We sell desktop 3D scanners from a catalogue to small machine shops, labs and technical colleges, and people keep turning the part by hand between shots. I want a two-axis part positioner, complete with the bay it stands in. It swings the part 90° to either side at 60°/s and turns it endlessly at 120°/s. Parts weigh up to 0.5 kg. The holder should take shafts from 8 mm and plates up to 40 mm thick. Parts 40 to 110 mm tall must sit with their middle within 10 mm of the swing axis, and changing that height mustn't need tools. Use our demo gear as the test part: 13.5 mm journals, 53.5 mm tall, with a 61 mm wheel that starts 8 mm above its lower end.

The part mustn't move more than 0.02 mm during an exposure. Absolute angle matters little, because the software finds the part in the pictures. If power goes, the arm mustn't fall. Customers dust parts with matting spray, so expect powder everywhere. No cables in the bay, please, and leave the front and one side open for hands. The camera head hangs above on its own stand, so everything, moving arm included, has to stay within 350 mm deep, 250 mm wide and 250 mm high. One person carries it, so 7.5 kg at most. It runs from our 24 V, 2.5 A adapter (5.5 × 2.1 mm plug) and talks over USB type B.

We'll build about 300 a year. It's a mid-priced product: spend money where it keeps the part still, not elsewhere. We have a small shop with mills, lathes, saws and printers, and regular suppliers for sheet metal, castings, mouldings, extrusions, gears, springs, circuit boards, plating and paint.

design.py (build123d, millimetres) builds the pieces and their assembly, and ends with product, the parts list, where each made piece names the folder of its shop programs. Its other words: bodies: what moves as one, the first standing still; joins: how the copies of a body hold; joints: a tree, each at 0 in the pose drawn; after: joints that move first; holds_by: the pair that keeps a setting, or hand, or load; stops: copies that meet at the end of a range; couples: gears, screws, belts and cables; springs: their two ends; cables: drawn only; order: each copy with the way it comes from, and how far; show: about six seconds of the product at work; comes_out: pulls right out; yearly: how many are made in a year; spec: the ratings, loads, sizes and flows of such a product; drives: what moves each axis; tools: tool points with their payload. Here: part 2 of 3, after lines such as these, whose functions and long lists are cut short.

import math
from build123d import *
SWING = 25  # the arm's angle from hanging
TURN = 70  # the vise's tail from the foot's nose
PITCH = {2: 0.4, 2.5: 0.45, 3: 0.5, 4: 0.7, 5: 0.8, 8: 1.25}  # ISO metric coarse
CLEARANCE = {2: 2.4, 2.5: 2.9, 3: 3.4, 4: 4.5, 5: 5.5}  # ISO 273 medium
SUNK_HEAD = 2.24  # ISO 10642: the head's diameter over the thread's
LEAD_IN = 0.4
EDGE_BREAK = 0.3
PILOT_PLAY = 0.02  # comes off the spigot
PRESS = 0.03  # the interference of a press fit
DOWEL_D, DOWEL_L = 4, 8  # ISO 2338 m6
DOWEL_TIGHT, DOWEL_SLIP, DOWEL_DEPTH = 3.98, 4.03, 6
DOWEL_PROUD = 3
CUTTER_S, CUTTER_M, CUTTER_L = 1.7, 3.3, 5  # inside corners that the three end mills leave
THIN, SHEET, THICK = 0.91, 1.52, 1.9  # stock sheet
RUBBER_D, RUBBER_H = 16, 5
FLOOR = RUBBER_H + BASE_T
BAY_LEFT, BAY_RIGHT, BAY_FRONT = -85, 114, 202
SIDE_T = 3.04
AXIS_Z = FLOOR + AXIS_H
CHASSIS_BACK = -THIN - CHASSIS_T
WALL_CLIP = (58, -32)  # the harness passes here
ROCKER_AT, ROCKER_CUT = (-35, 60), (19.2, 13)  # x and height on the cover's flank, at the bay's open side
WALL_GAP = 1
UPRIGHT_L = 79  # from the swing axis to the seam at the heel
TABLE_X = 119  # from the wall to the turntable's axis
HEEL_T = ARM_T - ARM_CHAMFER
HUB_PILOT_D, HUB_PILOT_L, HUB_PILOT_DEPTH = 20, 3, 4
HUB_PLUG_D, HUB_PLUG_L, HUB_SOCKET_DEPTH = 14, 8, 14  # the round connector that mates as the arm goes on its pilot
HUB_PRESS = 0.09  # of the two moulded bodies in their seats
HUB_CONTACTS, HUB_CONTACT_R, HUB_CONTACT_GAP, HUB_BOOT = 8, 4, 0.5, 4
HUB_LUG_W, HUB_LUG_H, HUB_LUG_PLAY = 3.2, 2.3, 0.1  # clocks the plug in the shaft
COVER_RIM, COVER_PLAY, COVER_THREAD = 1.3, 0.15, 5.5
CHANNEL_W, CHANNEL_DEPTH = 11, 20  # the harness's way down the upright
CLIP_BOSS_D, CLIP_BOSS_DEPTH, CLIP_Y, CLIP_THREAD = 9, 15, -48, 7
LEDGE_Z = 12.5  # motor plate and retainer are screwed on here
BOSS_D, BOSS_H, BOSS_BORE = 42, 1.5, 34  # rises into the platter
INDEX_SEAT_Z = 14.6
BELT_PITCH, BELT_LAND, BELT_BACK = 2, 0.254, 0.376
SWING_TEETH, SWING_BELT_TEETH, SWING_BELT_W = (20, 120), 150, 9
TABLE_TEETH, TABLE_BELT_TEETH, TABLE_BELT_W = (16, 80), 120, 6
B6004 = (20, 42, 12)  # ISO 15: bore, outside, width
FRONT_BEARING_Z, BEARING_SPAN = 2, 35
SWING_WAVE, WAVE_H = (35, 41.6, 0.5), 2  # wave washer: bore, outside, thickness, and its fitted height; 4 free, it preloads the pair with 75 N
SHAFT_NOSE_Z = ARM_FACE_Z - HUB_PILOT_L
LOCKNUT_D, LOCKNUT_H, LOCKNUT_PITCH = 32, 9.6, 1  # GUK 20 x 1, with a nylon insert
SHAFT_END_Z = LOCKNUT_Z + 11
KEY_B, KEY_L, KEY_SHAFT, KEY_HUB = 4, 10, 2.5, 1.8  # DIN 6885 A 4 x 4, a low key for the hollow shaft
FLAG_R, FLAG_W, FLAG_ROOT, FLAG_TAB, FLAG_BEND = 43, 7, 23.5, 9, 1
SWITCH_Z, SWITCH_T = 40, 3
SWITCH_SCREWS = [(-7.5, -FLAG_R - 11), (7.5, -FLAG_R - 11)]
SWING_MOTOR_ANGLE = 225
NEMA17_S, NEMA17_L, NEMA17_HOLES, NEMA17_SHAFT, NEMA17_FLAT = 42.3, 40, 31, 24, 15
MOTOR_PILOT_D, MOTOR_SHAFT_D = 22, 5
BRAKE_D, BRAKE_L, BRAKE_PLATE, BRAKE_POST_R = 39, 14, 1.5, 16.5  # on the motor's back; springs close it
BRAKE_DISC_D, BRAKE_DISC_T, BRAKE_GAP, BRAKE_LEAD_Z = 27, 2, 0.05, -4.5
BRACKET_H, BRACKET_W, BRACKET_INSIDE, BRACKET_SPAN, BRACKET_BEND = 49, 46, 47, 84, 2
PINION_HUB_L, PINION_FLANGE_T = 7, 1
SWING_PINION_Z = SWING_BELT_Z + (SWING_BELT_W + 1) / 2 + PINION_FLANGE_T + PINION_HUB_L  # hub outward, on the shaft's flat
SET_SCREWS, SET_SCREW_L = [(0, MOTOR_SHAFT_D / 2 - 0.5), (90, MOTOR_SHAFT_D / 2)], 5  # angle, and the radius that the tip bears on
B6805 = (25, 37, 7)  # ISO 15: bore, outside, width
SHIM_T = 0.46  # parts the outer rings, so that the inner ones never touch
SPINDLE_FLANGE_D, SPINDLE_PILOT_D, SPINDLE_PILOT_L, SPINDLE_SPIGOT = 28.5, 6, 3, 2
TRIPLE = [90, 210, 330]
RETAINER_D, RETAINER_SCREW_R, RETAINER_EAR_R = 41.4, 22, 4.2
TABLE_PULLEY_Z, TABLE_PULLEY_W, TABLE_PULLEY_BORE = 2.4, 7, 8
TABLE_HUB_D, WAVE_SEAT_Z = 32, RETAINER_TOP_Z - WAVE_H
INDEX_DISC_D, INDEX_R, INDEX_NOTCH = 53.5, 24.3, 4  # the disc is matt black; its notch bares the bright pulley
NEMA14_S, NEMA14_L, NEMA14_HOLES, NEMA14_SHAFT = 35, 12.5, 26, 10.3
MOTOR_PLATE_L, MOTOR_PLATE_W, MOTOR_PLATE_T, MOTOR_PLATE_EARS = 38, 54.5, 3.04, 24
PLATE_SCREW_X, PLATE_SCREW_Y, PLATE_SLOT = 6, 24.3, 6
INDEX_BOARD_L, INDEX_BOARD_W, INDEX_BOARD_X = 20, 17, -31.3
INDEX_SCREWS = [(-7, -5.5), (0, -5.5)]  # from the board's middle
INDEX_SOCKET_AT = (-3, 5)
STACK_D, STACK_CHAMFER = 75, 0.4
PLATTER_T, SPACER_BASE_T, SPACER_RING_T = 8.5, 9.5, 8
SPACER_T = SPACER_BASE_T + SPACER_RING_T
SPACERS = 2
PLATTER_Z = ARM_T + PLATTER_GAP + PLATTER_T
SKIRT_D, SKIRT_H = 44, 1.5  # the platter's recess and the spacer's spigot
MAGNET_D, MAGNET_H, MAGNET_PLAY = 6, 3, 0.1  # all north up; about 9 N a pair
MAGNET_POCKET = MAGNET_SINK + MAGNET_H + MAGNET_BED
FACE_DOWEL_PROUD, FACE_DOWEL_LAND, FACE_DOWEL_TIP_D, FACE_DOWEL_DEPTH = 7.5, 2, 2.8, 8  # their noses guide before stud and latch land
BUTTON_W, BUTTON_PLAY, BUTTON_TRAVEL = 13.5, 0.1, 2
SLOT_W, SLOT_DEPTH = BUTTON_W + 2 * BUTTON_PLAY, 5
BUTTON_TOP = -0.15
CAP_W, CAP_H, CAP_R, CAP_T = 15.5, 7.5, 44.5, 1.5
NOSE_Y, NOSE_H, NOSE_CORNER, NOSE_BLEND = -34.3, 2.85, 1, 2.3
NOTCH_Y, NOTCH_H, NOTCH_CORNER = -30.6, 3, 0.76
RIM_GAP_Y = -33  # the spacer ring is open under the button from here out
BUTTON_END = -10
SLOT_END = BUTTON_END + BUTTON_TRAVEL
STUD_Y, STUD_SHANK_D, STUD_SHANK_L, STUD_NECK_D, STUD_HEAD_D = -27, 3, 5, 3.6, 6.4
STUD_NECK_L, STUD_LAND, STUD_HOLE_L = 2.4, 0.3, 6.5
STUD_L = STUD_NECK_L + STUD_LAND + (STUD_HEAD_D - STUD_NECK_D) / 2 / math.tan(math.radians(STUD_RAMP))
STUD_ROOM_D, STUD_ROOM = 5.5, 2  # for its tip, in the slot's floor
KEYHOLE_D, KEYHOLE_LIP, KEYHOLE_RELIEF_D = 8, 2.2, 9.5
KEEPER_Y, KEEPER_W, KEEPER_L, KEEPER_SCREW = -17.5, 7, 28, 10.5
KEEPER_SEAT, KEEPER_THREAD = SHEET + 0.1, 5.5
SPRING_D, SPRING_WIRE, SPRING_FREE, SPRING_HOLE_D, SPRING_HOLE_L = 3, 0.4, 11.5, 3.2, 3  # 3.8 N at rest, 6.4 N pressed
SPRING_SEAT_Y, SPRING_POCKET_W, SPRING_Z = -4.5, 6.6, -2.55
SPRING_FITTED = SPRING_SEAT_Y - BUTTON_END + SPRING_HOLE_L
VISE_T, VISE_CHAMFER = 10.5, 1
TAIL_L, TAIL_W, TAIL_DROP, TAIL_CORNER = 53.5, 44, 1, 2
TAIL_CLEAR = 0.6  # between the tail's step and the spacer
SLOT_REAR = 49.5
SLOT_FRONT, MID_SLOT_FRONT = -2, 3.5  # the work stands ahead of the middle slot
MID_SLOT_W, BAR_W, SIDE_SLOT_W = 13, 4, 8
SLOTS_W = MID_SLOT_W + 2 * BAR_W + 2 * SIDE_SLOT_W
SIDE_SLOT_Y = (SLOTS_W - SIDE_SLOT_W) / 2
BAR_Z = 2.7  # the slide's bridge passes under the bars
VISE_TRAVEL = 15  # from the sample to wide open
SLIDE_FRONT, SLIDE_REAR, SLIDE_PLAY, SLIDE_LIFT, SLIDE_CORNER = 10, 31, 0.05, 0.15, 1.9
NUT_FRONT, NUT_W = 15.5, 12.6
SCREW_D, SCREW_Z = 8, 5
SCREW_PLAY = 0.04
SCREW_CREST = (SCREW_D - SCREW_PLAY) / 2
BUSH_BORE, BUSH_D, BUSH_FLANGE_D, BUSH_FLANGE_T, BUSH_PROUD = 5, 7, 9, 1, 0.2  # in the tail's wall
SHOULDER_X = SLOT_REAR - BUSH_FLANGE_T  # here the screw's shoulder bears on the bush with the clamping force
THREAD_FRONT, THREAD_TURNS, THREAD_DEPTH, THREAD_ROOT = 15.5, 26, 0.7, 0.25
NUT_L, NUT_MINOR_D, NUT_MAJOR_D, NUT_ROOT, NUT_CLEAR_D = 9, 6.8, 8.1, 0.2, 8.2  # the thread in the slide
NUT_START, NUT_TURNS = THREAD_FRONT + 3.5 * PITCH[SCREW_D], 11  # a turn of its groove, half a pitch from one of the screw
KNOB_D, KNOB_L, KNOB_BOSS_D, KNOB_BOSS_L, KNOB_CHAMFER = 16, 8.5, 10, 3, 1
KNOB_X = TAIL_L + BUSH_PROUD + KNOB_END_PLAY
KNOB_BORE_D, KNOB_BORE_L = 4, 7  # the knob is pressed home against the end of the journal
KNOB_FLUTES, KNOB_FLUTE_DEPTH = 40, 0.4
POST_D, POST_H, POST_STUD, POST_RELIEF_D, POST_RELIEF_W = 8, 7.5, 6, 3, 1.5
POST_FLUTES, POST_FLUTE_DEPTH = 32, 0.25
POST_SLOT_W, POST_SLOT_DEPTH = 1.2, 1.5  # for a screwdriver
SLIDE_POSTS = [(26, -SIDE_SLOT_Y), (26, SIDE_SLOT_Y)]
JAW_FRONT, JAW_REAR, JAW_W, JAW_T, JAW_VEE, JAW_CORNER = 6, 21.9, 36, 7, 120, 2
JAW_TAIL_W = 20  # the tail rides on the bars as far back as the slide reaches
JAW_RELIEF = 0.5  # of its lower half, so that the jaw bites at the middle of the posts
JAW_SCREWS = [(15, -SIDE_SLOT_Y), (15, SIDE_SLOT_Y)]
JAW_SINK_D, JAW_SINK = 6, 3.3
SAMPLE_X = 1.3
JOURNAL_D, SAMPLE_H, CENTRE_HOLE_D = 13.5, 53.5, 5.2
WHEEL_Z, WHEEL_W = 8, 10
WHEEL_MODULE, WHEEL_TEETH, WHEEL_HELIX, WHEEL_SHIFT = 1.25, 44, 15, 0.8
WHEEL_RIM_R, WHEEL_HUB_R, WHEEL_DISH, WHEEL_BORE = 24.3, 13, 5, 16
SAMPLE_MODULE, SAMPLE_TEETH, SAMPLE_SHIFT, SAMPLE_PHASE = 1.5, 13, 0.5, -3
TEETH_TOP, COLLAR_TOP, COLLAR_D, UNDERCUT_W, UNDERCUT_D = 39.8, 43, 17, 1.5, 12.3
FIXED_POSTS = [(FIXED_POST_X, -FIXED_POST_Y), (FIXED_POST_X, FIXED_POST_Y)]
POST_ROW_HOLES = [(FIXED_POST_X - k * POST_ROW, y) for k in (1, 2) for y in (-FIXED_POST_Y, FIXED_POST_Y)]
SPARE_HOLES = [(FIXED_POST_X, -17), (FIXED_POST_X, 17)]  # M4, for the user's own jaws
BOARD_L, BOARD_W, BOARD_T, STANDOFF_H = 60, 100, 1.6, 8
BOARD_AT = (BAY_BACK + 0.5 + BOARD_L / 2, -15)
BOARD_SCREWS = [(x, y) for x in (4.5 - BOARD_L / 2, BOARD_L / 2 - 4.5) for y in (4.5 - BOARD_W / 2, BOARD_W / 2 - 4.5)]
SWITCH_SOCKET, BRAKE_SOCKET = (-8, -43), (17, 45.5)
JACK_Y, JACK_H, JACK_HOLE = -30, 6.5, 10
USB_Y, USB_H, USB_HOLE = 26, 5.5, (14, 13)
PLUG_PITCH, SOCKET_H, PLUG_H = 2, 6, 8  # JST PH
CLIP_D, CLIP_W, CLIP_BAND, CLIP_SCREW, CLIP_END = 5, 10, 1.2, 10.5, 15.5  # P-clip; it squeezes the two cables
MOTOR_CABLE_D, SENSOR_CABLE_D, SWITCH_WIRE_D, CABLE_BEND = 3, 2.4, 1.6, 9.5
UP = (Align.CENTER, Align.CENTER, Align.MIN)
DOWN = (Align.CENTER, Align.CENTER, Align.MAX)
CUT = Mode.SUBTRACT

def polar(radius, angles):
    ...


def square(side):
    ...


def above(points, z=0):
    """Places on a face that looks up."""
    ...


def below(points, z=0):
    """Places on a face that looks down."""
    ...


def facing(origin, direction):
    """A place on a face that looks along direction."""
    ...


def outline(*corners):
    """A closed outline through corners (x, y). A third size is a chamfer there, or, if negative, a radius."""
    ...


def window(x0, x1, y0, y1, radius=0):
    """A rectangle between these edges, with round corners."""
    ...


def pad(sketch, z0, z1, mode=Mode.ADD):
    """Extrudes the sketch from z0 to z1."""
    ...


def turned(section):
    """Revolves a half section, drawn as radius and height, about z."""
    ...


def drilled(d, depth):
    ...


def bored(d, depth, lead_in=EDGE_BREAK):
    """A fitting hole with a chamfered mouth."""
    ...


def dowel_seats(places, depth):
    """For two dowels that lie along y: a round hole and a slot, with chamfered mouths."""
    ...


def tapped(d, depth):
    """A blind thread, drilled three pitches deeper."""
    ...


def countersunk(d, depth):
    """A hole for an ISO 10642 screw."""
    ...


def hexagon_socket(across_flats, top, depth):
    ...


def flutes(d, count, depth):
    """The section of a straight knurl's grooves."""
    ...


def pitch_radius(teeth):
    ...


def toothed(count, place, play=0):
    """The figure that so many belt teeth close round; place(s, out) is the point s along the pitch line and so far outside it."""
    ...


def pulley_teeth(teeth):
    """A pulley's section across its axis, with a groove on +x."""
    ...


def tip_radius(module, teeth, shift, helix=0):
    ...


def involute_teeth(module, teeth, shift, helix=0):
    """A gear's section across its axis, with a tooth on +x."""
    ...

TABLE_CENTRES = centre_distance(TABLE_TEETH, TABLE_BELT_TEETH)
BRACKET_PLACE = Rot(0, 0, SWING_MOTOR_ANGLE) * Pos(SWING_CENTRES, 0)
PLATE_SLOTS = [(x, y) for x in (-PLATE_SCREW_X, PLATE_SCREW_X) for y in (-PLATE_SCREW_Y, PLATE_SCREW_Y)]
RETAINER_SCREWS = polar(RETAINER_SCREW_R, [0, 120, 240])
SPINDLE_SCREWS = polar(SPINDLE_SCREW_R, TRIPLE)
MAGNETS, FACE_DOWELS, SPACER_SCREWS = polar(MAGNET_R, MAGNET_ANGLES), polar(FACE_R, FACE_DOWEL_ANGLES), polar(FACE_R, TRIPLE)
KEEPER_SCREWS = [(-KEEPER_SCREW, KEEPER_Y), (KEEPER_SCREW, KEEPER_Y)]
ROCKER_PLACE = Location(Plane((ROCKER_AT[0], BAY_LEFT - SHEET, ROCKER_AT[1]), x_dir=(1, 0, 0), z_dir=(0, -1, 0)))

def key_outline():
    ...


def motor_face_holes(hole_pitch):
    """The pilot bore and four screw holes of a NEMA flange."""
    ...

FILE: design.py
def make_bearing_retainer():
    with BuildPart() as retainer:
        with BuildSketch():
            Circle(RETAINER_D / 2)
            with Locations(*RETAINER_SCREWS):
                Circle(RETAINER_EAR_R)
            Circle(BOSS_BORE / 2, mode=CUT)
        extrude(amount=THICK)
        with Locations(*below(RETAINER_SCREWS)):
            countersunk(2.5, THICK)
    return retainer.part


TABLE_HUB_Z = WAVE_SEAT_Z - TABLE_PULLEY_Z


def table_pulley_section():
    rim, hub, seat = pitch_radius(TABLE_TEETH[1]), TABLE_HUB_D / 2, (B6805[0] + PILOT_PLAY) / 2
    bore, floor = TABLE_PULLEY_BORE / 2, TABLE_HUB_Z - SPINDLE_SPIGOT
    return outline((bore, 0), (rim, 0), (rim, TABLE_PULLEY_W), (hub, TABLE_PULLEY_W), (hub, TABLE_HUB_Z), (seat, TABLE_HUB_Z, EDGE_BREAK), (seat, floor), (bore, floor))


def make_table_pulley():
    with BuildPart() as pulley:
        turned(table_pulley_section())
        pad(pulley_teeth(TABLE_TEETH[1]), 0, TABLE_HUB_Z, Mode.INTERSECT)
        with Locations(*below(SPINDLE_SCREWS)):
            countersunk(3, TABLE_HUB_Z)
    return pulley.part


def make_index_disc():
    with BuildPart() as disc:
        with BuildSketch():
            Circle(INDEX_DISC_D / 2)
            Circle(TABLE_HUB_D / 2 + 0.25, mode=CUT)
            with Locations((-INDEX_DISC_D / 2, 0)):
                Rectangle(INDEX_DISC_D - 2 * INDEX_R + INDEX_NOTCH, INDEX_NOTCH, mode=CUT)
        extrude(amount=SHIM_T)
    return disc.part


def tension_slot(at):
    with BuildSketch(mode=Mode.PRIVATE) as slot:
        with Locations(at):
            SlotOverall(PLATE_SLOT, CLEARANCE[3])
    return slot.sketch


def make_motor_plate():
    with BuildPart() as plate:
        with BuildSketch():
            RectangleRounded(MOTOR_PLATE_L, MOTOR_PLATE_L, 3)
            RectangleRounded(MOTOR_PLATE_EARS, MOTOR_PLATE_W, 2)
        extrude(amount=MOTOR_PLATE_T)
        for at in PLATE_SLOTS:
            pad(tension_slot(at), 0, MOTOR_PLATE_T, CUT)
        pad(motor_face_holes(NEMA14_HOLES), 0, MOTOR_PLATE_T, CUT)
        with Locations(*above(square(NEMA14_HOLES), MOTOR_PLATE_T)):  # the belt runs over these heads
            countersunk(3, MOTOR_PLATE_T)
    return plate.part


# ================================================================ stack
def open_slot(end):
    """The button's width, from y = end out through the rim."""
    return window(-SLOT_W / 2, SLOT_W / 2, -STACK_D / 2 - 6, end, CUTTER_S)


def spring_pocket():
    return window(-SPRING_POCKET_W / 2, SPRING_POCKET_W / 2, SLOT_END - 4, SPRING_SEAT_Y, CUTTER_S)


def keeper_outline(play=0):
    with BuildSketch(mode=Mode.PRIVATE) as sketch:
        with Locations((0, KEEPER_Y)):
            SlotOverall(KEEPER_L + 2 * play, KEEPER_W + 2 * play)
    return sketch.sketch


def carrying_face(thickness):
    """The top of platter and spacer: the latch's slot, three magnets and two dowels"""
    pad(open_slot(SLOT_END), -SLOT_DEPTH, 0, CUT)
    pad(spring_pocket(), -SLOT_DEPTH, 0, CUT)
    pad(keeper_outline(COVER_PLAY), -KEEPER_SEAT, 0, CUT)
    with Locations((0, STUD_Y, -SLOT_DEPTH)):
        drilled(STUD_ROOM_D, STUD_ROOM)
    with Locations(*above(KEEPER_SCREWS, -KEEPER_SEAT)):
        tapped(2, KEEPER_THREAD)
    with Locations(*above(MAGNETS)):
        drilled(MAGNET_D + MAGNET_PLAY, MAGNET_POCKET)
    with Locations(*above(FACE_DOWELS)):
        bored(DOWEL_TIGHT, thickness)


def standing_face():
    """The underside of spacer and vise: the notch for the latch's nose, its stud, three magnets and the seats of two dowels."""
    with BuildPart(mode=Mode.PRIVATE) as notch:
        pad(open_slot(NOTCH_Y), 0, NOTCH_H)
        fillet(notch.edges().group_by(Axis.Z)[-1], NOTCH_CORNER)
    add(notch.part, mode=CUT)
    with Locations(*below([(0, STUD_Y)])):
        drilled(STUD_SHANK_D, STUD_HOLE_L)
    with Locations(*below(MAGNETS)):
        drilled(MAGNET_D + MAGNET_PLAY, MAGNET_POCKET)
    dowel_seats(below(FACE_DOWELS), FACE_DOWEL_DEPTH)


def platter_section():
    rim, bore, recess = STACK_D / 2, SPINDLE_PILOT_D / 2, SKIRT_H - PLATTER_T
    return outline((bore, recess, EDGE_BREAK), (SKIRT_D / 2, recess), (SKIRT_D / 2, -PLATTER_T), (rim, -PLATTER_T, STACK_CHAMFER), (rim, 0, STACK_CHAMFER), (bore, 0))


def make_platter():
    with BuildPart() as platter:
        turned(platter_section())
        carrying_face(PLATTER_T)
        with Locations(*SPINDLE_SCREWS):
            countersunk(3, PLATTER_T)
    return platter.part


def spacer_ring_section():
    rim, spigot, low = STACK_D / 2, (SKIRT_D - 2 * PILOT_PLAY) / 2, -SPACER_RING_T - SKIRT_H
    return outline((0, low), (spigot, low, LEAD_IN), (spigot, -SPACER_RING_T), (rim, -SPACER_RING_T, STACK_CHAMFER), (rim, 0, STACK_CHAMFER), (0, 0))


def make_spacer_ring():
    with BuildPart() as ring:
        turned(spacer_ring_section())
        carrying_face(SPACER_RING_T)
        pad(open_slot(RIM_GAP_Y), -SPACER_RING_T, 0, CUT)
        with Locations(*SPACER_SCREWS):
            countersunk(3, SPACER_RING_T)
    return ring.part


def spacer_base_section():
    rim, bore = STACK_D / 2, SKIRT_D / 2
    return outline((bore, 0, LEAD_IN), (rim, 0, STACK_CHAMFER), (rim, SPACER_BASE_T, STACK_CHAMFER), (bore, SPACER_BASE_T, LEAD_IN))


def make_spacer_base():
    with BuildPart() as base:
        turned(spacer_base_section())
        standing_face()
        with Locations(*below(SPACER_SCREWS)):
            drilled(3, SPACER_BASE_T)
    return base.part


def button_cap():
    with BuildSketch(mode=Mode.PRIVATE) as cap:
        Circle(CAP_R)
        Circle(CAP_R - CAP_T, mode=CUT)
        add(window(-CAP_W / 2, CAP_W / 2, -CAP_R - 1, 0), mode=Mode.INTERSECT)
        fillet(cap.vertices(), 0.5)
    return cap.sketch


def button_outline():
    """Neck and cap from above"""
    side = BUTTON_W / 2
    with BuildSketch(mode=Mode.PRIVATE) as sketch:
        add(outline((-side, BUTTON_END, -2), (-side, -CAP_R), (side, -CAP_R), (side, BUTTON_END, -2)))
        Circle(CAP_R - CAP_T / 2, mode=Mode.INTERSECT)
        add(button_cap())
    return sketch.sketch


def nose_section():
    """The nose is flush with the stack's rim, and blends into the neck."""
    rim, low = STACK_D / 2, BUTTON_TOP - 1
    return outline((0, low), (rim + 2 * NOSE_BLEND, low), (rim + 2 * NOSE_BLEND, BUTTON_TOP), (rim, BUTTON_TOP, -NOSE_BLEND), (rim, NOSE_H), (0, NOSE_H))


def nose_front():
    side = BUTTON_W / 2
    return outline((-side, -SLOT_DEPTH), (side, -SLOT_DEPTH), (side, NOSE_H, -NOSE_CORNER), (-side, NOSE_H, -NOSE_CORNER))


KEYHOLE_Y = STUD_Y - BUTTON_TRAVEL
KEEPER_NOTCH = (-CAP_W, CAP_W, KEEPER_Y - KEEPER_W / 2 - BUTTON_TRAVEL, KEEPER_Y + KEEPER_W / 2)


def make_latch_button():
    underside = BUTTON_PLAY - SLOT_DEPTH
    with BuildPart() as button:
        turned(nose_section())
        extrude(Plane.XZ.offset(-NOSE_Y) * nose_front(), CAP_R, dir=(0, -1, 0), mode=Mode.INTERSECT)
        pad(button_outline(), underside, BUTTON_TOP)
        pad(button_cap(), -CAP_H, underside)
        pad(window(*KEEPER_NOTCH), -KEEPER_SEAT - BUTTON_PLAY, 0, CUT)  # its walls are the two stops
        with Locations((0, KEYHOLE_Y, BUTTON_TOP)):
            bored(KEYHOLE_D, SLOT_DEPTH, LEAD_IN)
        with Locations((0, KEYHOLE_Y + BUTTON_TRAVEL / 2, -KEYHOLE_LIP)):  # the stud's head catches under this lip
            drilled(KEYHOLE_RELIEF_D, SLOT_DEPTH)
        with Locations(facing((0, BUTTON_END, SPRING_Z), (0, 1, 0))):
            drilled(SPRING_HOLE_D, SPRING_HOLE_L)
    return button.part


def make_latch_keeper():
    with BuildPart() as keeper:
        pad(keeper_outline(), -SHEET, 0)
        with Locations(*KEEPER_SCREWS):
            countersunk(2, SHEET)
    return keeper.part


def latch_stud_section():
    shank, neck, head = (STUD_SHANK_D + PRESS) / 2, STUD_NECK_D / 2, STUD_HEAD_D / 2
    return outline((0, -STUD_L), (neck, -STUD_L), (head, -STUD_NECK_L - STUD_LAND), (head, -STUD_NECK_L), (neck, -STUD_NECK_L), (neck, 0), (shank, 0), (shank, STUD_SHANK_L, EDGE_BREAK), (0, STUD_SHANK_L))


def make_latch_stud():  # its shank is knurled
    with BuildPart() as stud:
        turned(latch_stud_section())
    return stud.part


def make_latch_spring():
    with BuildPart() as spring:
        Cylinder(SPRING_D / 2, SPRING_FITTED, align=UP)
        Hole(SPRING_D / 2 - SPRING_WIRE)
    return spring.part


# ================================================================ vise
def vise_outline():
    with BuildSketch(mode=Mode.PRIVATE) as sketch:
        Circle(STACK_D / 2)
        Rectangle(TAIL_L, TAIL_W, align=(Align.MIN, Align.CENTER))
        fillet([v for v in sketch.vertices() if abs(abs(v.Y) - TAIL_W / 2) < 0.01 and v.X < TAIL_L - 1], CUTTER_L)
        fillet(sketch.vertices().group_by(Axis.X)[-1], TAIL_CORNER)
    return sketch.sketch


def vise_slots():
    sides = [window(SLOT_FRONT, SLOT_REAR, y - SIDE_SLOT_W / 2, y + SIDE_SLOT_W / 2, CUTTER_S) for y in (-SIDE_SLOT_Y, SIDE_SLOT_Y)]
    return [window(MID_SLOT_FRONT, SLOT_REAR, -MID_SLOT_W / 2, MID_SLOT_W / 2, CUTTER_S), *sides]


def bridge_room():
    """Its rear end stops the slide when the vise is wide open."""
    return window(SLOT_FRONT, SLIDE_REAR + VISE_TRAVEL, -SLOTS_W / 2, SLOTS_W / 2, CUTTER_S)


def make_vise_body():
    with BuildPart() as body:
        pad(vise_outline(), -TAIL_DROP, VISE_T)
        chamfer(body.edges().group_by(Axis.Z)[-1], VISE_CHAMFER)
        chamfer(body.edges().group_by(Axis.Z)[0], TAIL_DROP - EDGE_BREAK)
        drilled(STACK_D + 2 * TAIL_CLEAR, TAIL_DROP)
        for slot in vise_slots():
            pad(slot, -TAIL_DROP, VISE_T, CUT)
        pad(bridge_room(), -TAIL_DROP, BAR_Z, CUT)
        standing_face()
        with Locations(*above(FIXED_POSTS + POST_ROW_HOLES + SPARE_HOLES, VISE_T)):
            drilled(4, VISE_T)
        with Locations(facing((TAIL_L, 0, SCREW_Z), (1, 0, 0))):
            bored(BUSH_D, TAIL_L - SLOT_REAR)
    return body.part


BUSH_L = TAIL_L + BUSH_PROUD - SHOULDER_X


def thrust_bush_section():
    bore, seat, flange = BUSH_BORE / 2, (BUSH_D + PRESS) / 2, BUSH_FLANGE_D / 2
    return outline((bore, 0, EDGE_BREAK), (flange, 0), (flange, BUSH_FLANGE_T), (seat, BUSH_FLANGE_T), (seat, BUSH_L, EDGE_BREAK), (bore, BUSH_L))


def make_thrust_bush():
    with BuildPart() as bush:
        turned(thrust_bush_section())
    return bush.part


def slide_bridge():
    side, nut, corner = SLOTS_W / 2 - SLIDE_PLAY, NUT_W / 2, -SLIDE_CORNER
    half = [(NUT_FRONT, nut, -CUTTER_S), (SLIDE_FRONT, nut, corner), (SLIDE_FRONT, side, corner), (SLIDE_REAR, side, corner)]
    return outline(*half, *[(x, -y, r) for x, y, r in half[::-1]])


def slide_ribs():
    """The nut and the two keys that stand up through the vise's slots."""
    inner, outer = SIDE_SLOT_Y - SIDE_SLOT_W / 2 + 0.2, SLOTS_W / 2 - SLIDE_PLAY
    keys = [window(SLIDE_FRONT, SLIDE_REAR, y0, y1, SLIDE_CORNER) for y0, y1 in ((inner, outer), (-outer, -inner))]
    return [window(NUT_FRONT, SLIDE_REAR, -NUT_W / 2, NUT_W / 2, CUTTER_S), *keys]


def thread_groove(root_r, root_w, mouth_r, start, turns):
    """A left-hand groove with 60 degree flanks about z, one solid a turn, from the height start on +x."""
    lead, mouth = PITCH[SCREW_D], root_w / 2 + abs(mouth_r - root_r) * math.tan(math.radians(30))
    groove = outline((root_r, -root_w / 2), (mouth_r, -mouth), (mouth_r, mouth), (root_r, root_w / 2))
    one_turn = sweep(Plane.XZ * groove, Helix(lead, lead, SCREW_CREST, lefthand=True), is_frenet=True)
    return [Pos(0, 0, start + k * lead) * one_turn for k in range(turns)]


SCREW_PLACE = Pos(0, 0, SCREW_Z) * Rot(0, 90, 0)


def make_vise_slide():
    top = VISE_T + SLIDE_PLAY
    groove = thread_groove(NUT_MAJOR_D / 2, NUT_ROOT, NUT_MINOR_D / 2 - 0.05, NUT_START, NUT_TURNS)
    with BuildPart() as slide:
        pad(slide_bridge(), SLIDE_LIFT, BAR_Z - SLIDE_PLAY)
        for rib in slide_ribs():
            pad(rib, SLIDE_LIFT, top)
        with Locations(*above(SLIDE_POSTS, top)):
            drilled(4, top)
        with Locations(*above(JAW_SCREWS, top)):
            drilled(3, top)
        with Locations(facing((NUT_FRONT, 0, SCREW_Z), (-1, 0, 0))):
            drilled(NUT_MINOR_D, SLIDE_REAR - NUT_FRONT)
            drilled(NUT_CLEAR_D, SLIDE_REAR - NUT_FRONT - NUT_L)
        add([SCREW_PLACE * turn for turn in groove], mode=CUT)  # M8 x 1.25, left hand
    return slide.part


def jaw_outline(relief=0):
    apex = SAMPLE_X + JOURNAL_D / 2 / math.sin(math.radians(JAW_VEE / 2))
    mouth, front, side, tail = (apex - JAW_FRONT) * math.tan(math.radians(JAW_VEE / 2)), JAW_FRONT + relief, JAW_W / 2, JAW_TAIL_W / 2
    half = [(front, mouth, 0), (front, side, -JAW_CORNER), (JAW_REAR, side, -JAW_CORNER), (JAW_REAR, tail, -CUTTER_M), (SLIDE_REAR, tail, -JAW_CORNER)]
    return outline((apex + relief, 0, -CUTTER_M), *[(x, sign * y, r) if r else (x, sign * y) for sign in (1, -1) for x, y, r in half[::sign]])


def make_vise_jaw():
    with BuildPart() as jaw:
        pad(jaw_outline(JAW_RELIEF), 0, JAW_T / 2)
        pad(jaw_outline(), JAW_T / 2, JAW_T)
        with Locations(*above(JAW_SCREWS, JAW_T)):
            drilled(CLEARANCE[3], JAW_T)
            drilled(JAW_SINK_D, JAW_SINK)
    return jaw.part


def vise_screw_section():
    """z runs along the vise's x."""
    crest, journal, seat, end = SCREW_CREST, (BUSH_BORE - SCREW_PLAY) / 2, (KNOB_BORE_D + PRESS) / 2, KNOB_X + KNOB_BORE_L - 1
    return outline((0, THREAD_FRONT), (crest, THREAD_FRONT, 0.9), (crest, SHOULDER_X), (journal, SHOULDER_X), (journal, KNOB_X), (seat, KNOB_X), (seat, end, LEAD_IN), (0, end))


def make_vise_screw():  # M8 x 1.25, left hand, so that the knob shuts the vise clockwise; the knob's seat is knurled
    groove = thread_groove(SCREW_CREST - THREAD_DEPTH, THREAD_ROOT, SCREW_CREST + 0.05, THREAD_FRONT - PITCH[SCREW_D], THREAD_TURNS)
    with BuildPart() as screw:
        turned(vise_screw_section())
        add(groove, mode=CUT)
    return screw.part


def vise_knob_section():
    bore, boss, rim, end = KNOB_BORE_D / 2, KNOB_BOSS_D / 2, KNOB_D / 2, KNOB_BOSS_L + KNOB_L
    return outline((bore, 0, EDGE_BREAK), (boss, 0), (boss, KNOB_BOSS_L), (rim, KNOB_BOSS_L, KNOB_CHAMFER), (rim, end, KNOB_CHAMFER / 2), (0, end), (0, KNOB_BORE_L), (bore, KNOB_BORE_L))


def make_vise_knob():
    with BuildPart() as knob:
        turned(vise_knob_section())
        pad(flutes(KNOB_D, KNOB_FLUTES, KNOB_FLUTE_DEPTH), KNOB_BOSS_L, KNOB_BOSS_L + KNOB_L, CUT)
    return knob.part


def jaw_post_section():
    rim, relief = POST_D / 2, POST_RELIEF_D / 2
    return outline((0, -POST_STUD), (2, -POST_STUD, 0.5), (2, -POST_RELIEF_W), (relief, -POST_RELIEF_W), (relief, 0), (rim, 0, EDGE_BREAK), (rim, POST_H, LEAD_IN), (0, POST_H))


def make_jaw_post():
    with BuildPart() as post:
        turned(jaw_post_section())
        pad(flutes(POST_D, POST_FLUTES, POST_FLUTE_DEPTH), 0, POST_H, CUT)
        pad(window(-POST_SLOT_W / 2, POST_SLOT_W / 2, -POST_D, POST_D), POST_H - POST_SLOT_DEPTH, POST_H, CUT)
    return post.part


# ================================================================ sample gear: the test piece that is scanned; it drives nothing
def sample_wheel_section():
    bore, tip, web = WHEEL_BORE / 2, tip_radius(WHEEL_MODULE, WHEEL_TEETH, WHEEL_SHIFT, WHEEL_HELIX), WHEEL_W - WHEEL_DISH
    return outline((bore, 0), (tip, 0), (tip, WHEEL_W), (WHEEL_RIM_R, WHEEL_W, -1), (WHEEL_RIM_R - 1.5, web, -2.5), (WHEEL_HUB_R + 0.5, web, -3), (WHEEL_HUB_R, WHEEL_W, -0.5), (bore, WHEEL_W, LEAD_IN))


WHEEL_TWIST = math.degrees(2 * WHEEL_W * math.sin(math.radians(WHEEL_HELIX)) / (WHEEL_MODULE * WHEEL_TEETH))


def make_sample_wheel():
    teeth = involute_teeth(WHEEL_MODULE, WHEEL_TEETH, WHEEL_SHIFT, WHEEL_HELIX)
    rim = WHEEL_RIM_R + 1.5
    with BuildPart() as wheel:
        add(Solid.extrude_linear_with_rotation(teeth.face(), (0, 0, 0), (0, 0, WHEEL_W), WHEEL_TWIST))
        Cylinder(rim, WHEEL_W, align=UP, mode=CUT)
        turned(sample_wheel_section() & window(0, rim, 0, WHEEL_W))
    return wheel.part


def sample_pinion_section():
    journal, seat, tip, collar, neck = JOURNAL_D / 2, (WHEEL_BORE + PRESS) / 2, tip_radius(SAMPLE_MODULE, SAMPLE_TEETH, SAMPLE_SHIFT), COLLAR_D / 2, UNDERCUT_D / 2
    centre, low, wheel_top = CENTRE_HOLE_D / 2, COLLAR_TOP + UNDERCUT_W, WHEEL_Z + WHEEL_W
    return outline((0, 0), (journal, 0, LEAD_IN), (journal, WHEEL_Z), (seat, WHEEL_Z, LEAD_IN), (seat, wheel_top), (tip, wheel_top), (tip, TEETH_TOP, LEAD_IN), (collar, TEETH_TOP), (collar, COLLAR_TOP, EDGE_BREAK),
                   (neck, COLLAR_TOP), (neck, low), (journal, low), (journal, SAMPLE_H, 0.5), (centre, SAMPLE_H), (0, SAMPLE_H - centre / math.tan(math.radians(30))))


def make_sample_pinion():
    teeth = involute_teeth(SAMPLE_MODULE, SAMPLE_TEETH, SAMPLE_SHIFT)
    with BuildPart() as pinion:
        turned(sample_pinion_section())
        with BuildSketch(Plane.XY.offset(WHEEL_Z + WHEEL_W)):
            Circle(tip_radius(SAMPLE_MODULE, SAMPLE_TEETH, SAMPLE_SHIFT) + 1)
            add(teeth, mode=CUT)
        extrude(amount=TEETH_TOP - WHEEL_Z - WHEEL_W, mode=CUT)
    return pinion.part


# ================================================================ boards
def make_controller_board():
    with BuildPart() as board:
        Box(BOARD_L, BOARD_W, BOARD_T, align=UP)
        with Locations(*BOARD_SCREWS):
            Hole(3.2 / 2)
        with Locations((10.35 - BOARD_L / 2, USB_Y - 6.02), (10.35 - BOARD_L / 2, USB_Y + 6.02)):  # the USB socket's shield
            Hole(2.3 / 2)
        with BuildSketch():  # the power jack's three legs
            for x, y, turn in ((13.75, 0, 90), (7.75, 0, 90), (10.75, -4.7, 0)):
                with Locations((x - BOARD_L / 2, JACK_Y + y)):
                    SlotOverall(3, 1, rotation=turn)
        extrude(amount=BOARD_T, mode=CUT)
    return board.part


def make_index_board():
    with BuildPart() as board:  # fitted upside down, so its y is the foot's -y
        Box(INDEX_BOARD_L, INDEX_BOARD_W, BOARD_T, align=UP)
        with Locations(*[(x, -y) for x, y in INDEX_SCREWS]):
            Hole(2.2 / 2)
    return board.part


# ================================================================ bought parts
def make_cap_screw(d, length):  # ISO 4762
    head, key = {2: (3.8, 1.5), 3: (5.5, 2.5), 4: (7, 3), 5: (8.5, 4)}[d]
    with BuildPart() as screw:
        turned(outline((0, -length), (d / 2, -length, 0.12 * d), (d / 2, 0), (head / 2, 0), (head / 2, d, -0.15 * d), (0, d)))
        hexagon_socket(key, d, 0.55 * d)
    return screw.part


def make_button_screw(d, length):  # ISO 7380
    head, high, key = {3: (5.7, 1.65, 2), 4: (7.6, 2.2, 2.5)}[d]
    with BuildPart() as screw:
        turned(outline((0, -length), (d / 2, -length, 0.12 * d), (d / 2, 0), (head / 2, 0), (head / 2, high, -0.85 * high), (0, high)))
        hexagon_socket(key, high, 0.7 * high)
    return screw.part


def make_sunk_screw(d, length):  # ISO 10642
    head, key = SUNK_HEAD * d, {2: 1.3, 2.5: 1.5, 3: 2}[d]
    with BuildPart() as screw:
        turned(outline((0, -length), (d / 2, -length, 0.1 * d), (d / 2, (d - head) / 2), (head / 2, 0), (0, 0)))
        hexagon_socket(key, 0, 0.44 * d)
    return screw.part


def make_dowel(d=DOWEL_D, length=DOWEL_L):
    with BuildPart() as dowel:
        Cylinder(d / 2, length, align=UP)
        chamfer(dowel.edges().filter_by(GeomType.CIRCLE), d / 10)
    return dowel.part

def make_face_dowel():
    """A bullet-nosed locating pin; z = 0 is the face that it is pressed into."""
    shank, tip = DOWEL_PROUD - DOWEL_L, FACE_DOWEL_TIP_D / 2
    with BuildPart() as pin:
        turned(outline((0, shank), (DOWEL_D / 2, shank, LEAD_IN), (DOWEL_D / 2, FACE_DOWEL_LAND), (tip, FACE_DOWEL_PROUD, 0.2 - tip), (0, FACE_DOWEL_PROUD)))
    return pin.part


def make_wave_washer(bore, outside, thickness):
    """Three waves, at the fitted height."""
    rise, angles = (WAVE_H - thickness) / 2, range(0, 360, 10)
    heights = [rise * (1 + math.cos(math.radians(3 * a))) for a in angles]
    rims = [Edge.make_spline([(x, y, z) for (x, y), z in zip(polar(d / 2, angles), heights)], periodic=True) for d in (bore, outside)]
    with BuildPart() as washer:
        extrude(Face.make_surface_from_curves(*rims), thickness, dir=(0, 0, 1))
    return washer.part


def make_washer():  # ISO 7089 M4
    with BuildPart() as washer:
        Cylinder(4.5, 0.8, align=UP)
        Hole(2.15)
    return washer.part


def make_flange_nut():  # M4
    with BuildPart() as nut:
        Cylinder(5, 0.8, align=UP)
        with BuildSketch():
            RegularPolygon(3.5, 6, major_radius=False)
        extrude(amount=4.6)
        Hole(2)
    return nut.part


def make_weld_stud():  # ISO 13918 PT M4 x 16
    with BuildPart() as stud:
        turned(outline((0, 0), (2.75, 0), (2.75, 1, 0.25), (2, 1), (2, 16, 0.4), (0, 16)))
    return stud.part


def make_standoff(length):  # M3, male and female
    with BuildPart() as standoff:
        turned(outline((0, 0), (3.25, 0, 0.44), (3.25, length, 0.44), (1.5, length), (1.5, length - 6), (0, length - 6)))
        with BuildSketch():
            RegularPolygon(2.75, 6, major_radius=False, rotation=30)
        extrude(amount=length, mode=Mode.INTERSECT)
        turned(outline((0, -6), (1.5, -6, 0.3), (1.5, -0.75), (1.18, -0.75), (1.18, 0), (0, 0)))
    return standoff.part


def make_rubber_foot():
    with BuildPart() as foot:
        turned(outline((0, -RUBBER_H), (RUBBER_D / 2 - 1.1, -RUBBER_H, -1.5), (RUBBER_D / 2, 0), (0, 0)))
    return foot.part


def make_inner_ring(size, rings):
    bore, _, width = size
    with BuildPart() as ring:
        turned(outline((bore / 2, 0, LEAD_IN), (rings[0] / 2, 0), (rings[0] / 2, width), (bore / 2, width, LEAD_IN)))
    return ring.part


def make_outer_ring(size, rings):
    """With balls and both shields."""
    _, outside, width = size
    gap, land, shield = rings[0] / 2 + 0.05, rings[1] / 2, 0.3
    with BuildPart() as ring:
        turned(outline((gap, shield), (land, shield), (land, 0), (outside / 2, 0, LEAD_IN), (outside / 2, width, LEAD_IN), (land, width), (land, width - shield), (gap, width - shield)))
    return ring.part


def make_locknut():
    with BuildPart() as nut:
        turned(outline((B6004[0] / 2, 0), (LOCKNUT_D / 2, 0, 1.5), (LOCKNUT_D / 2, LOCKNUT_H, 0.5), (B6004[0] / 2, LOCKNUT_H)))
        with PolarLocations(LOCKNUT_D / 2, 4):
            Box(4, 4, LOCKNUT_H, align=UP, mode=CUT)
    return nut.part


def make_key():
    with BuildPart() as key:
        pad(key_outline(), 0, KEY_B)
    return key.part


def make_sleeve(bore, outside, length):
    with BuildPart() as sleeve:
        Cylinder(outside / 2, length, align=UP)
        Hole(bore / 2)
        chamfer(sleeve.edges().filter_by(GeomType.CIRCLE), 0.2)
    return sleeve.part


def make_home_switch():
    """A slotted photomicrosensor; the slot's middle is the origin."""
    with BuildPart() as switch:
        pad(window(-11, 11, -15, 6.5, 1), 0, SWITCH_T)
        with Locations((0, -4.5, SWITCH_T), (0, 4.5, SWITCH_T)):
            Box(7, 4, 8.5, align=UP)
        pad(window(-3, 3, -19, -8), 0, 5)  # where the lead leaves
        with Locations(*[(x, y + FLAG_R) for x, y in SWITCH_SCREWS]):
            Hole(3.2 / 2)
    return switch.part


def motor_block(side):
    with BuildSketch(mode=Mode.PRIVATE) as block:
        Rectangle(side, side)
        chamfer(block.vertices(), side / 10)
    return block.sketch


def motor_socket_place(side, lead_z):
    return Pos(side / 2, 0, lead_z) * Rot(0, 90, 0)


def make_motor_caps(side, length, hole_pitch, caps, pilot_h, lead_z):
    """A stepper's two end caps; the flange lies on z = 0 and the JST PH socket looks to +x."""
    socket = motor_socket_place(side, lead_z) * make_socket(4)
    with BuildPart() as motor:
        pad(motor_block(side), -caps[0], 0)
        pad(motor_block(side), -length, caps[1] - length)
        Cylinder(MOTOR_PILOT_D / 2, pilot_h, align=UP)
        add(socket)
        with Locations((0, 0, pilot_h)):
            drilled(MOTOR_SHAFT_D + 0.1, pilot_h + length)
        with Locations(*square(hole_pitch)):
            drilled(3, 4.5)
    return motor.part


def make_motor_stator(side, length, caps):
    with BuildPart() as stator:
        pad(motor_block(side), caps[1] - length, -caps[0])
        Hole(MOTOR_PILOT_D / 2 + 0.2)
    return stator.part


def make_motor_rotor(length, caps, shaft_l, flat_l, back_l=0):
    with BuildPart() as rotor:
        turned(outline((0, caps[1] - length + 0.3), (MOTOR_PILOT_D / 2, caps[1] - length + 0.3), (MOTOR_PILOT_D / 2, -caps[0] - 0.3), (MOTOR_SHAFT_D / 2, -caps[0] - 0.3), (MOTOR_SHAFT_D / 2, shaft_l, EDGE_BREAK), (0, shaft_l)))
        Cylinder(MOTOR_SHAFT_D / 2, length + back_l, align=DOWN)
        if flat_l:
            pad(window(MOTOR_SHAFT_D / 2 - 0.5, MOTOR_SHAFT_D, -3, 3), shaft_l - flat_l, shaft_l, CUT)
    return rotor.part


BRAKE_DISC_Z = BRAKE_PLATE + BRAKE_GAP - BRAKE_L


def make_brake():
    """Coil body with its armature, and the end plate on three posts; z = 0 is the motor's back."""
    with BuildPart() as brake:
        Cylinder(BRAKE_D / 2, -BRAKE_DISC_Z - BRAKE_DISC_T - BRAKE_GAP, align=DOWN)
        with Locations((0, 0, -BRAKE_L)):
            Cylinder(BRAKE_D / 2, BRAKE_PLATE, align=UP)
        with Locations(*polar(BRAKE_POST_R, TRIPLE)):
            Cylinder(2, BRAKE_L, align=DOWN)
        with Locations(facing((BRAKE_D / 2 + 2, 0, BRAKE_LEAD_Z), (1, 0, 0))):  # where the lead leaves
            Cylinder(2, 3, align=DOWN)
        drilled(2 * MOTOR_SHAFT_D, BRAKE_L)
    return brake.part


def make_brake_disc():
    with BuildPart() as disc:
        Cylinder(BRAKE_DISC_D / 2, BRAKE_DISC_T, align=UP)
        Hole(MOTOR_SHAFT_D / 2)
    return disc.part


def make_pinion(teeth, face, flange_t, hub_l, bore):
    """A flanged GT2 pulley; z = 0 is the hub's end."""
    rim, low = pitch_radius(teeth) - BELT_LAND, hub_l + flange_t
    with BuildPart() as pinion:
        pad(pulley_teeth(teeth), low, low + face)
        Cylinder(rim + 1.9, low, align=UP)
        with Locations((0, 0, low + face)):
            Cylinder(rim + 1.9, flange_t, align=UP)
        Hole(bore / 2)
        if hub_l:
            with Locations(*[Rot(0, 0, a) * facing((0, 0, hub_l / 2), (-1, 0, 0)) for a, _ in SET_SCREWS]):
                drilled(3, rim + 1.9)
    return pinion.part


def make_set_screw():  # ISO 4026 M3 x 5
    with BuildPart() as screw:
        turned(outline((0, -SET_SCREW_L), (1.5, -SET_SCREW_L, 0.36), (1.5, 0), (0, 0)))
        hexagon_socket(1.5, 0, 1.56)
    return screw.part


def belt_loop(teeth, centres, out):
    """The outline that lies so far outside the pitch line; the large pulley is at the origin, the small one on +x."""
    small, large = map(pitch_radius, teeth)
    touch = math.degrees(math.acos((large - small) / centres))
    round_large = polar(large + out, [touch, 180, -touch])
    round_small = [(centres + x, y) for x, y in polar(small + out, [-touch, 0, touch])]
    with BuildSketch(mode=Mode.PRIVATE) as loop:
        with BuildLine():
            ThreePointArc(*round_large)
            Line(round_large[-1], round_small[0])
            ThreePointArc(*round_small)
            Line(round_small[-1], round_large[0])
        make_face()
    return loop.sketch


def belt_point(teeth, centres, s, out):
    """The point s along the loop from where it meets the large pulley, and so far outside the pitch line."""
    small, large = map(pitch_radius, teeth)
    touch = math.acos((large - small) / centres)
    wrap, run = 2 * (math.pi - touch) * large, centres * math.sin(touch)
    if s < wrap:
        x, radius, angle, along = 0, large, touch + s / large, 0
    elif s < wrap + run:
        x, radius, angle, along = 0, large, -touch, s - wrap
    elif s < wrap + run + 2 * touch * small:
        x, radius, angle, along = centres, small, (s - wrap - run) / small - touch, 0
    else:
        x, radius, angle, along = centres, small, touch, s - wrap - run - 2 * touch * small
    return x + (radius + out) * math.cos(angle) - along * math.sin(angle), (radius + out) * math.sin(angle) + along * math.cos(angle)


def make_belt(teeth, belt_teeth, centres, width, first):
    """One of its teeth lies at the angle first on the large pulley."""
    small, large = map(pitch_radius, teeth)
    start = (math.radians(first) - math.acos((large - small) / centres)) * large
    inside = toothed(belt_teeth, lambda s, out: belt_point(teeth, centres, (start + s) % (belt_teeth * BELT_PITCH), out))
    with BuildPart() as belt:
        pad(belt_loop(teeth, centres, BELT_BACK) - inside, -width / 2, width / 2)
    return belt.part


def pinion_turn(teeth, first):
    """The angle of a groove of the small pulley, when one of the large pulley lies at first; the belt has an even count of teeth."""
    return (first - 180) * teeth[1] / teeth[0]


def make_magnet():
    with BuildPart() as magnet:
        Cylinder(MAGNET_D / 2, MAGNET_H, align=UP)
        chamfer(magnet.edges().filter_by(GeomType.CIRCLE), 0.2)
    return magnet.part


def make_p_clip():
    """The cable runs along y above the origin; the screw is at +x."""
    loop = CLIP_D / 2 + CLIP_BAND
    with BuildPart() as clip:
        with BuildSketch(Plane.XZ):
            with Locations((0, loop)):
                Circle(loop)
            Rectangle(CLIP_END, 2 * CLIP_BAND, align=Align.MIN)
            with Locations((0, loop)):
                Circle(CLIP_D / 2, mode=CUT)
        extrude(amount=CLIP_W / 2, both=True)
        with Locations((CLIP_SCREW, 0)):
            Hole(2.2)
    return clip.part


def plug_nose(poles, tight=0):
    """A plug's section with its key, which is also the socket's mouth."""
    length = PLUG_PITCH * poles + 0.7 + tight
    return window(-1.65, 1.65, -length / 2, length / 2) + window(1.65, 2.25, -1, 1)


def make_socket(poles):
    with BuildPart() as socket:
        Box(4.5, PLUG_PITCH * poles + 1.9, SOCKET_H, align=UP)
        pad(plug_nose(poles), 1.5, SOCKET_H, CUT)
    return socket.part


def make_plug(poles):
    with BuildPart() as plug:
        pad(plug_nose(poles, PRESS), 1.5, SOCKET_H)
        with Locations((0, 0, SOCKET_H)):
            Box(4.5, PLUG_PITCH * poles + 1.8, PLUG_H - SOCKET_H, align=UP)
    return plug.part


def make_index_socket():  # JST SH, three poles; its mouth looks to -y
    with BuildPart() as socket:
        pad(window(-2.5, 2.5, -2.6, 1.7), 0, 2.9)
        pad(window(-2, 2, -2.6, 0.4), 0.6, 2.4, CUT)
    return socket.part


def make_index_plug():
    with BuildPart() as plug:
        pad(window(-2, 2, -2.6, 0.4), 0.6, 2.4 + PRESS)
        pad(window(-2.5, 2.5, -4.6, -2.6), 0.1, 2.9)
    return plug.part


def make_hub_plug():
    """Its face is at z = 0, with the sprung contacts before it; the leads leave from the boot behind."""
    rim = (HUB_PLUG_D + HUB_PRESS) / 2
    with BuildPart() as plug:
        turned(outline((0, 0), (rim, 0), (rim, HUB_PLUG_L, LEAD_IN), (HUB_BOOT, HUB_PLUG_L), (HUB_BOOT, HUB_PLUG_L + HUB_BOOT), (0, HUB_PLUG_L + HUB_BOOT)))
        pad(window(-HUB_LUG_W / 2, HUB_LUG_W / 2, 0, rim + 2), 0, HUB_LUG_H)
        with PolarLocations(HUB_CONTACT_R, HUB_CONTACTS):
            Cylinder(0.5, HUB_CONTACT_GAP, align=DOWN)
    return plug.part


HUB_SOCKET_Z = HUB_PILOT_L + HUB_CONTACT_GAP
HUB_SOCKET_END = -HUB_PLUG_D / 2 - HUB_BOOT


def make_hub_socket():
    """In the upright's sizes; its boot lies in the cable channel and clocks it."""
    rim, side = (HUB_PLUG_D + HUB_PRESS) / 2, CHANNEL_W / 2 - HUB_LUG_PLAY
    with BuildPart() as socket:
        turned(outline((0, HUB_SOCKET_Z), (rim, HUB_SOCKET_Z), (rim, HUB_SOCKET_DEPTH, LEAD_IN), (0, HUB_SOCKET_DEPTH)))
        pad(window(-side, side, HUB_SOCKET_END, 0), HUB_SOCKET_DEPTH - 6, HUB_SOCKET_DEPTH - LEAD_IN)
    return socket.part


def make_power_jack():  # its mouth is at x = 0 and looks to -x
    with BuildPart() as jack:
        pad(window(0, 14.4, -4.5, 4.5), 0, 11)
        with Locations(facing((0, 0, JACK_H), (-1, 0, 0))):
            drilled(6.3, 10)
            Cylinder(1, 10, align=DOWN)
    return jack.part


def make_usb_socket():  # type B; its mouth is at x = 0 and looks to -x
    with BuildPart() as socket:
        pad(window(0, 16.3, -6, 6), 0, 2 * USB_H)
        with BuildSketch(Plane.YZ):
            add(outline((-4.2, 1.6), (4.2, 1.6), (4.2, 9.4, 1.5), (-4.2, 9.4, 1.5)))
            add(window(-2.8, 2.8, 3.9, 7.1), mode=CUT)
        extrude(amount=9, mode=CUT)
    return socket.part


def make_rocker_housing():  # the rim seats on z = 0
    length, width = ROCKER_CUT
    with BuildPart() as housing:
        pad(window(-10.5, 10.5, -7.5, 7.5, 1), 0, 2)
        Box(length - 0.3, width - 0.3, 12.5, align=DOWN)
        with BuildSketch(Plane.XZ):  # snap wedges
            Polygon((length / 2 - 0.2, -0.8), (length / 2 + 0.55, -2.9), (length / 2 - 0.2, -8), align=None)
            mirror(about=Plane.YZ)
        extrude(amount=2.8, both=True)
        pad(window(-8.45, 8.45, -5.65, 5.65), -4.6, 2, CUT)
        with Locations(Location((0, 0, 1), (90, 0, 0))):
            Cylinder(0.65, 12.2, mode=CUT)
        with Locations((0, 0, -12.5), (7, 0, -12.5)):
            Box(0.8, 4.8, 7.5, align=DOWN)
    return housing.part


def make_rocker():
    pivot = Plane(Pos(0, 0, 1) * Rot(0, -10, 0) * Location(Plane.XZ))
    with BuildPart() as rocker:
        with BuildSketch(pivot):
            Circle(8.3)
            Polygon((0, 1.3), (-8.3, 2.76), (-8.3, -2), (8.3, -2), (8.3, 2.76), align=None, mode=Mode.INTERSECT)
        extrude(amount=5.5, both=True)
        with Locations(Location(pivot)):
            Cylinder(0.6, 12.1)
    return rocker.part


# ================================================================ places
FLIP = Rot(180, 0, 0)
floor = Pos(0, 0, FLOOR)
rear = Location(Plane((CHASSIS_BACK, 0, AXIS_Z), x_dir=(0, -1, 0), z_dir=(-1, 0, 0)))
hub = rear * Rot(0, 0, -SWING)
bracket = rear * BRACKET_PLACE
swing_motor = bracket * Pos(0, 0, BRACKET_H)
swing_brake = swing_motor * Pos(0, 0, -NEMA17_L)
side = floor * Location(Plane((0, BAY_RIGHT + SIDE_T, 0), x_dir=(1, 0, 0), z_dir=(0, -1, 0)))
board = floor * Pos(*BOARD_AT, STANDOFF_H)
board_top = board * Pos(0, 0, BOARD_T)
panel = floor * ROCKER_PLACE
arm = Pos(0, 0, AXIS_Z) * Rot(SWING, 0, 0)
upright = arm * Location(Plane.YZ.offset(WALL_GAP))
foot = arm * Pos(TABLE_X, 0, -UPRIGHT_L - HEEL_T)
table_motor = foot * Pos(-TABLE_CENTRES, 0, LEDGE_Z) * Rot(0, 180, 0)
index = foot * Pos(INDEX_BOARD_X, 0, INDEX_SEAT_Z) * FLIP
index_socket = index * Pos(INDEX_SOCKET_AT[0], -INDEX_SOCKET_AT[1], BOARD_T)
table = foot * Rot(0, 0, TURN)
seams = [table * Pos(0, 0, PLATTER_Z + k * SPACER_T) for k in range(SPACERS + 1)]
vise = seams[-1]
screw_axis = vise * SCREW_PLACE
sample = vise * Pos(SAMPLE_X, 0, VISE_T)
# The angle at which a groove of each large pulley lies, from the line to its motor.
SWING_GROOVE = 180 + (-SWING - SWING_MOTOR_ANGLE - 180) % (360 / SWING_TEETH[1])
TABLE_GROOVE = 180 + TURN % (360 / TABLE_TEETH[1])
swing_rotor = swing_motor * Rot(0, 0, pinion_turn(SWING_TEETH, SWING_GROOVE))
swing_pinion = swing_rotor * Pos(0, 0, SWING_PINION_Z - BRACKET_H) * FLIP
set_screws = [swing_pinion * Rot(0, 0, a) * facing((r + SET_SCREW_L, 0, PINION_HUB_L / 2), (1, 0, 0)) for a, r in SET_SCREWS]
table_rotor = table_motor * Rot(0, 0, -pinion_turn(TABLE_TEETH, TABLE_GROOVE))
NEMA17_CAPS, NEMA14_CAPS = (8, 9), (5, 3)
SWING_LEAD_Z, TABLE_LEAD_Z = 5 - NEMA17_L, -3
swing_lead = swing_motor * motor_socket_place(NEMA17_S, SWING_LEAD_Z)
table_lead = table_motor * motor_socket_place(NEMA14_S, TABLE_LEAD_Z)
TABLE_PINION_FACE, TABLE_PINION_FLANGE = 6.6, 0.6
WASHER_T = 0.8


def spot(place, x=0, y=0, z=0):
    return [round(v, 3) for v in (place * Pos(x, y, z)).position]


def way(place, x=0, y=0, z=0):
    return [round(v, 5) for v in ((place * Pos(x, y, z)).position - place.position).normalized()]


def laid(body, corners, radius):
    """A cable's points on one body: straight runs between the corners, joined by bends of this radius."""
    corners = [Vector(*corner) for corner in corners]
    runs = [(b - a).normalized() for a, b in zip(corners, corners[1:])]
    points = [(corners[0], runs[0])]
    for corner, coming, going in zip(corners[1:], runs, runs[1:]):
        reach = radius * math.tan(math.radians(coming.get_angle(going)) / 2)
        points += [(corner - coming * reach, coming), (corner + going * reach, going)]
    points.append((corners[-1], runs[-1]))
    return [[body, [round(v, 3) for v in at], [round(v, 5) for v in heading]] for at, heading in points]


def plug_top(at, rise=0, pole=0):
    return spot(board_top, at[0], at[1] + pole, PLUG_H + rise)


def arm_lead(start, offset):
    """From the foot up the upright to the hub socket."""
    rise_x = WALL_GAP + CLIP_BOSS_DEPTH - CLIP_D / 2 - CLIP_BAND
    return laid("arm", [*start, spot(foot, rise_x - TABLE_X, offset, LEDGE_Z - TABLE_LEAD_Z), spot(arm, rise_x, offset, HUB_SOCKET_END)], CABLE_BEND)


def shaft_lead(offset, plug):
    """From the hub plug through the swing shaft to the controller; behind the wall a loose loop takes the twist."""
    lift, clip_x, loop_z = CLIP_D / 2 + CLIP_BAND, WALL_CLIP[0] - offset, SHAFT_END_Z + 14 - offset
    in_shaft = [spot(hub, -offset, 0, SHAFT_NOSE_Z + HUB_PLUG_L + HUB_BOOT), spot(hub, -offset, 0, FRONT_BEARING_Z + B6004[2])]
    behind = [spot(rear, -offset, 0, SHAFT_END_Z - 4), spot(rear, -offset, 0, loop_z), spot(rear, clip_x, 40 - offset, loop_z), spot(rear, clip_x, 15 - offset, 30), spot(rear, clip_x, -8, lift),
              spot(rear, clip_x, WALL_CLIP[1] - 20, lift), plug_top(plug, 22), plug_top(plug)]
    return laid("arm", in_shaft, CABLE_BEND) + laid("frame", behind, CABLE_BEND)


def brake_lead():
    """Out beside the motor, round its bracket and down to the controller."""
    corners = [(BRAKE_D / 2 + 2, 0, BRAKE_LEAD_Z), (BRACKET_W, 0, BRAKE_LEAD_Z), (BRACKET_W, 0, NEMA17_L + 21)]
    return laid("frame", [*[spot(swing_brake, *corner) for corner in corners], plug_top(BRAKE_SOCKET, 10), plug_top(BRAKE_SOCKET)], 7.5)


def switch_wire(tab, pole):
    """From a tab of the motor switch to its plug, with a loop that lets the cover come off."""
    x, y, _ = plug_top(SWITCH_SOCKET, pole=pole)
    tab_x, _, low = start = spot(panel, tab, 0, -20)
    return laid("frame", [start, (tab_x, y, low), (tab_x, y, low + 35), (x, y, low + 35), plug_top(SWITCH_SOCKET, pole=pole)], 6)


def copies(name, first, last=None):
    """The names of copies 1 to first, or first to last."""
    return [f"{name}-{n}" for n in (range(first, last + 1) if last else range(1, first + 1))]


def made(folder, material, finish, **more):
    return {"folder": folder, "material": material, "finish": finish, **more}


def unit(name, material, finish, grams, **more):
    return {"bought": name, "material": material, "finish": finish, "grams": grams, **more}


def thread(male, d, start, end, pitch=None):
    return {"male": male, "d": d, "pitch": pitch or PITCH[d], "from": list(start), "to": list(end)}


def flange_threads(hole_pitch):
    return [thread(False, 3, (x, y, 0), (x, y, -4.5)) for x, y in square(hole_pitch)]


def standoff(length, grams):
    return unit(f"male-female hexagon standoff M3 x {length} + 6, 5.5 across flats, brass", "brass", "brass", grams,
                threads=[thread(True, 3, (0, 0, -0.75), (0, 0, -6)), thread(False, 3, (0, 0, length), (0, 0, length - 6))])


def put(names, way_in=None, travel=30, **more):
    return {"put": [names] if isinstance(names, str) else names, **({"from": way_in, "travel": travel} if way_in else {}), **more}


def move(direction, distance):
    return [round(distance * v, 3) for v in direction]


def group(name, *steps):
    return {"group": name, "steps": list(steps)}


def latch_steps(n):
    """Fits out the carrying face n: magnets, dowels and the sprung button under its keeper."""
    return [put(copies("Lower magnet", 3 * n - 2, 3 * n), TOP), put(copies("Face dowel", 2 * n - 1, 2 * n), TOP), put(f"Latch spring-{n}", TOP), put(f"Latch button-{n}", way(table, 0, -1), 40),
            put(f"Latch keeper-{n}", TOP), put(copies("Keeper screw", 2 * n - 1, 2 * n), TOP)]


def standing_steps(n):
    return [put(copies("Upper magnet", 3 * n - 2, 3 * n), UNDER), put(f"Latch stud-{n}", UNDER)]


def stacked(name, n):
    """Set down on the carrying face n; its stud cams the button aside."""
    return put(f"@{name}", TOP, 40, aside={f"Latch button-{n}": move(way(table, 0, 1), BUTTON_TRAVEL)})


BACK, FRONT, ABOVE, BELOW, RIGHT, LEFT = [-1, 0, 0], [1, 0, 0], [0, 0, 1], [0, 0, -1], [0, 1, 0], [0, -1, 0]
TOP, UNDER, TAIL = way(foot, z=1), way(foot, z=-1), way(table, x=1)
ALUMINIUM, SHEET_ALUMINIUM, SHEET_STEEL, STAINLESS = "aluminium 6061-T6", "aluminium 5052-H32", "steel DC01", "stainless steel 303"
SATIN, BLACK, WALL_PAINT = "anodised aluminium", "#17161a anodised", "#b4aaa6 paint"
SWING_MOTOR = "NEMA 17 stepper motor, 42 x 40, 0.9 deg, D shaft 5, 0.42 N m, 1.7 A, JST PH socket, with spring-applied brake 39 x 14, 0.3 N m, 24 V 5 W"
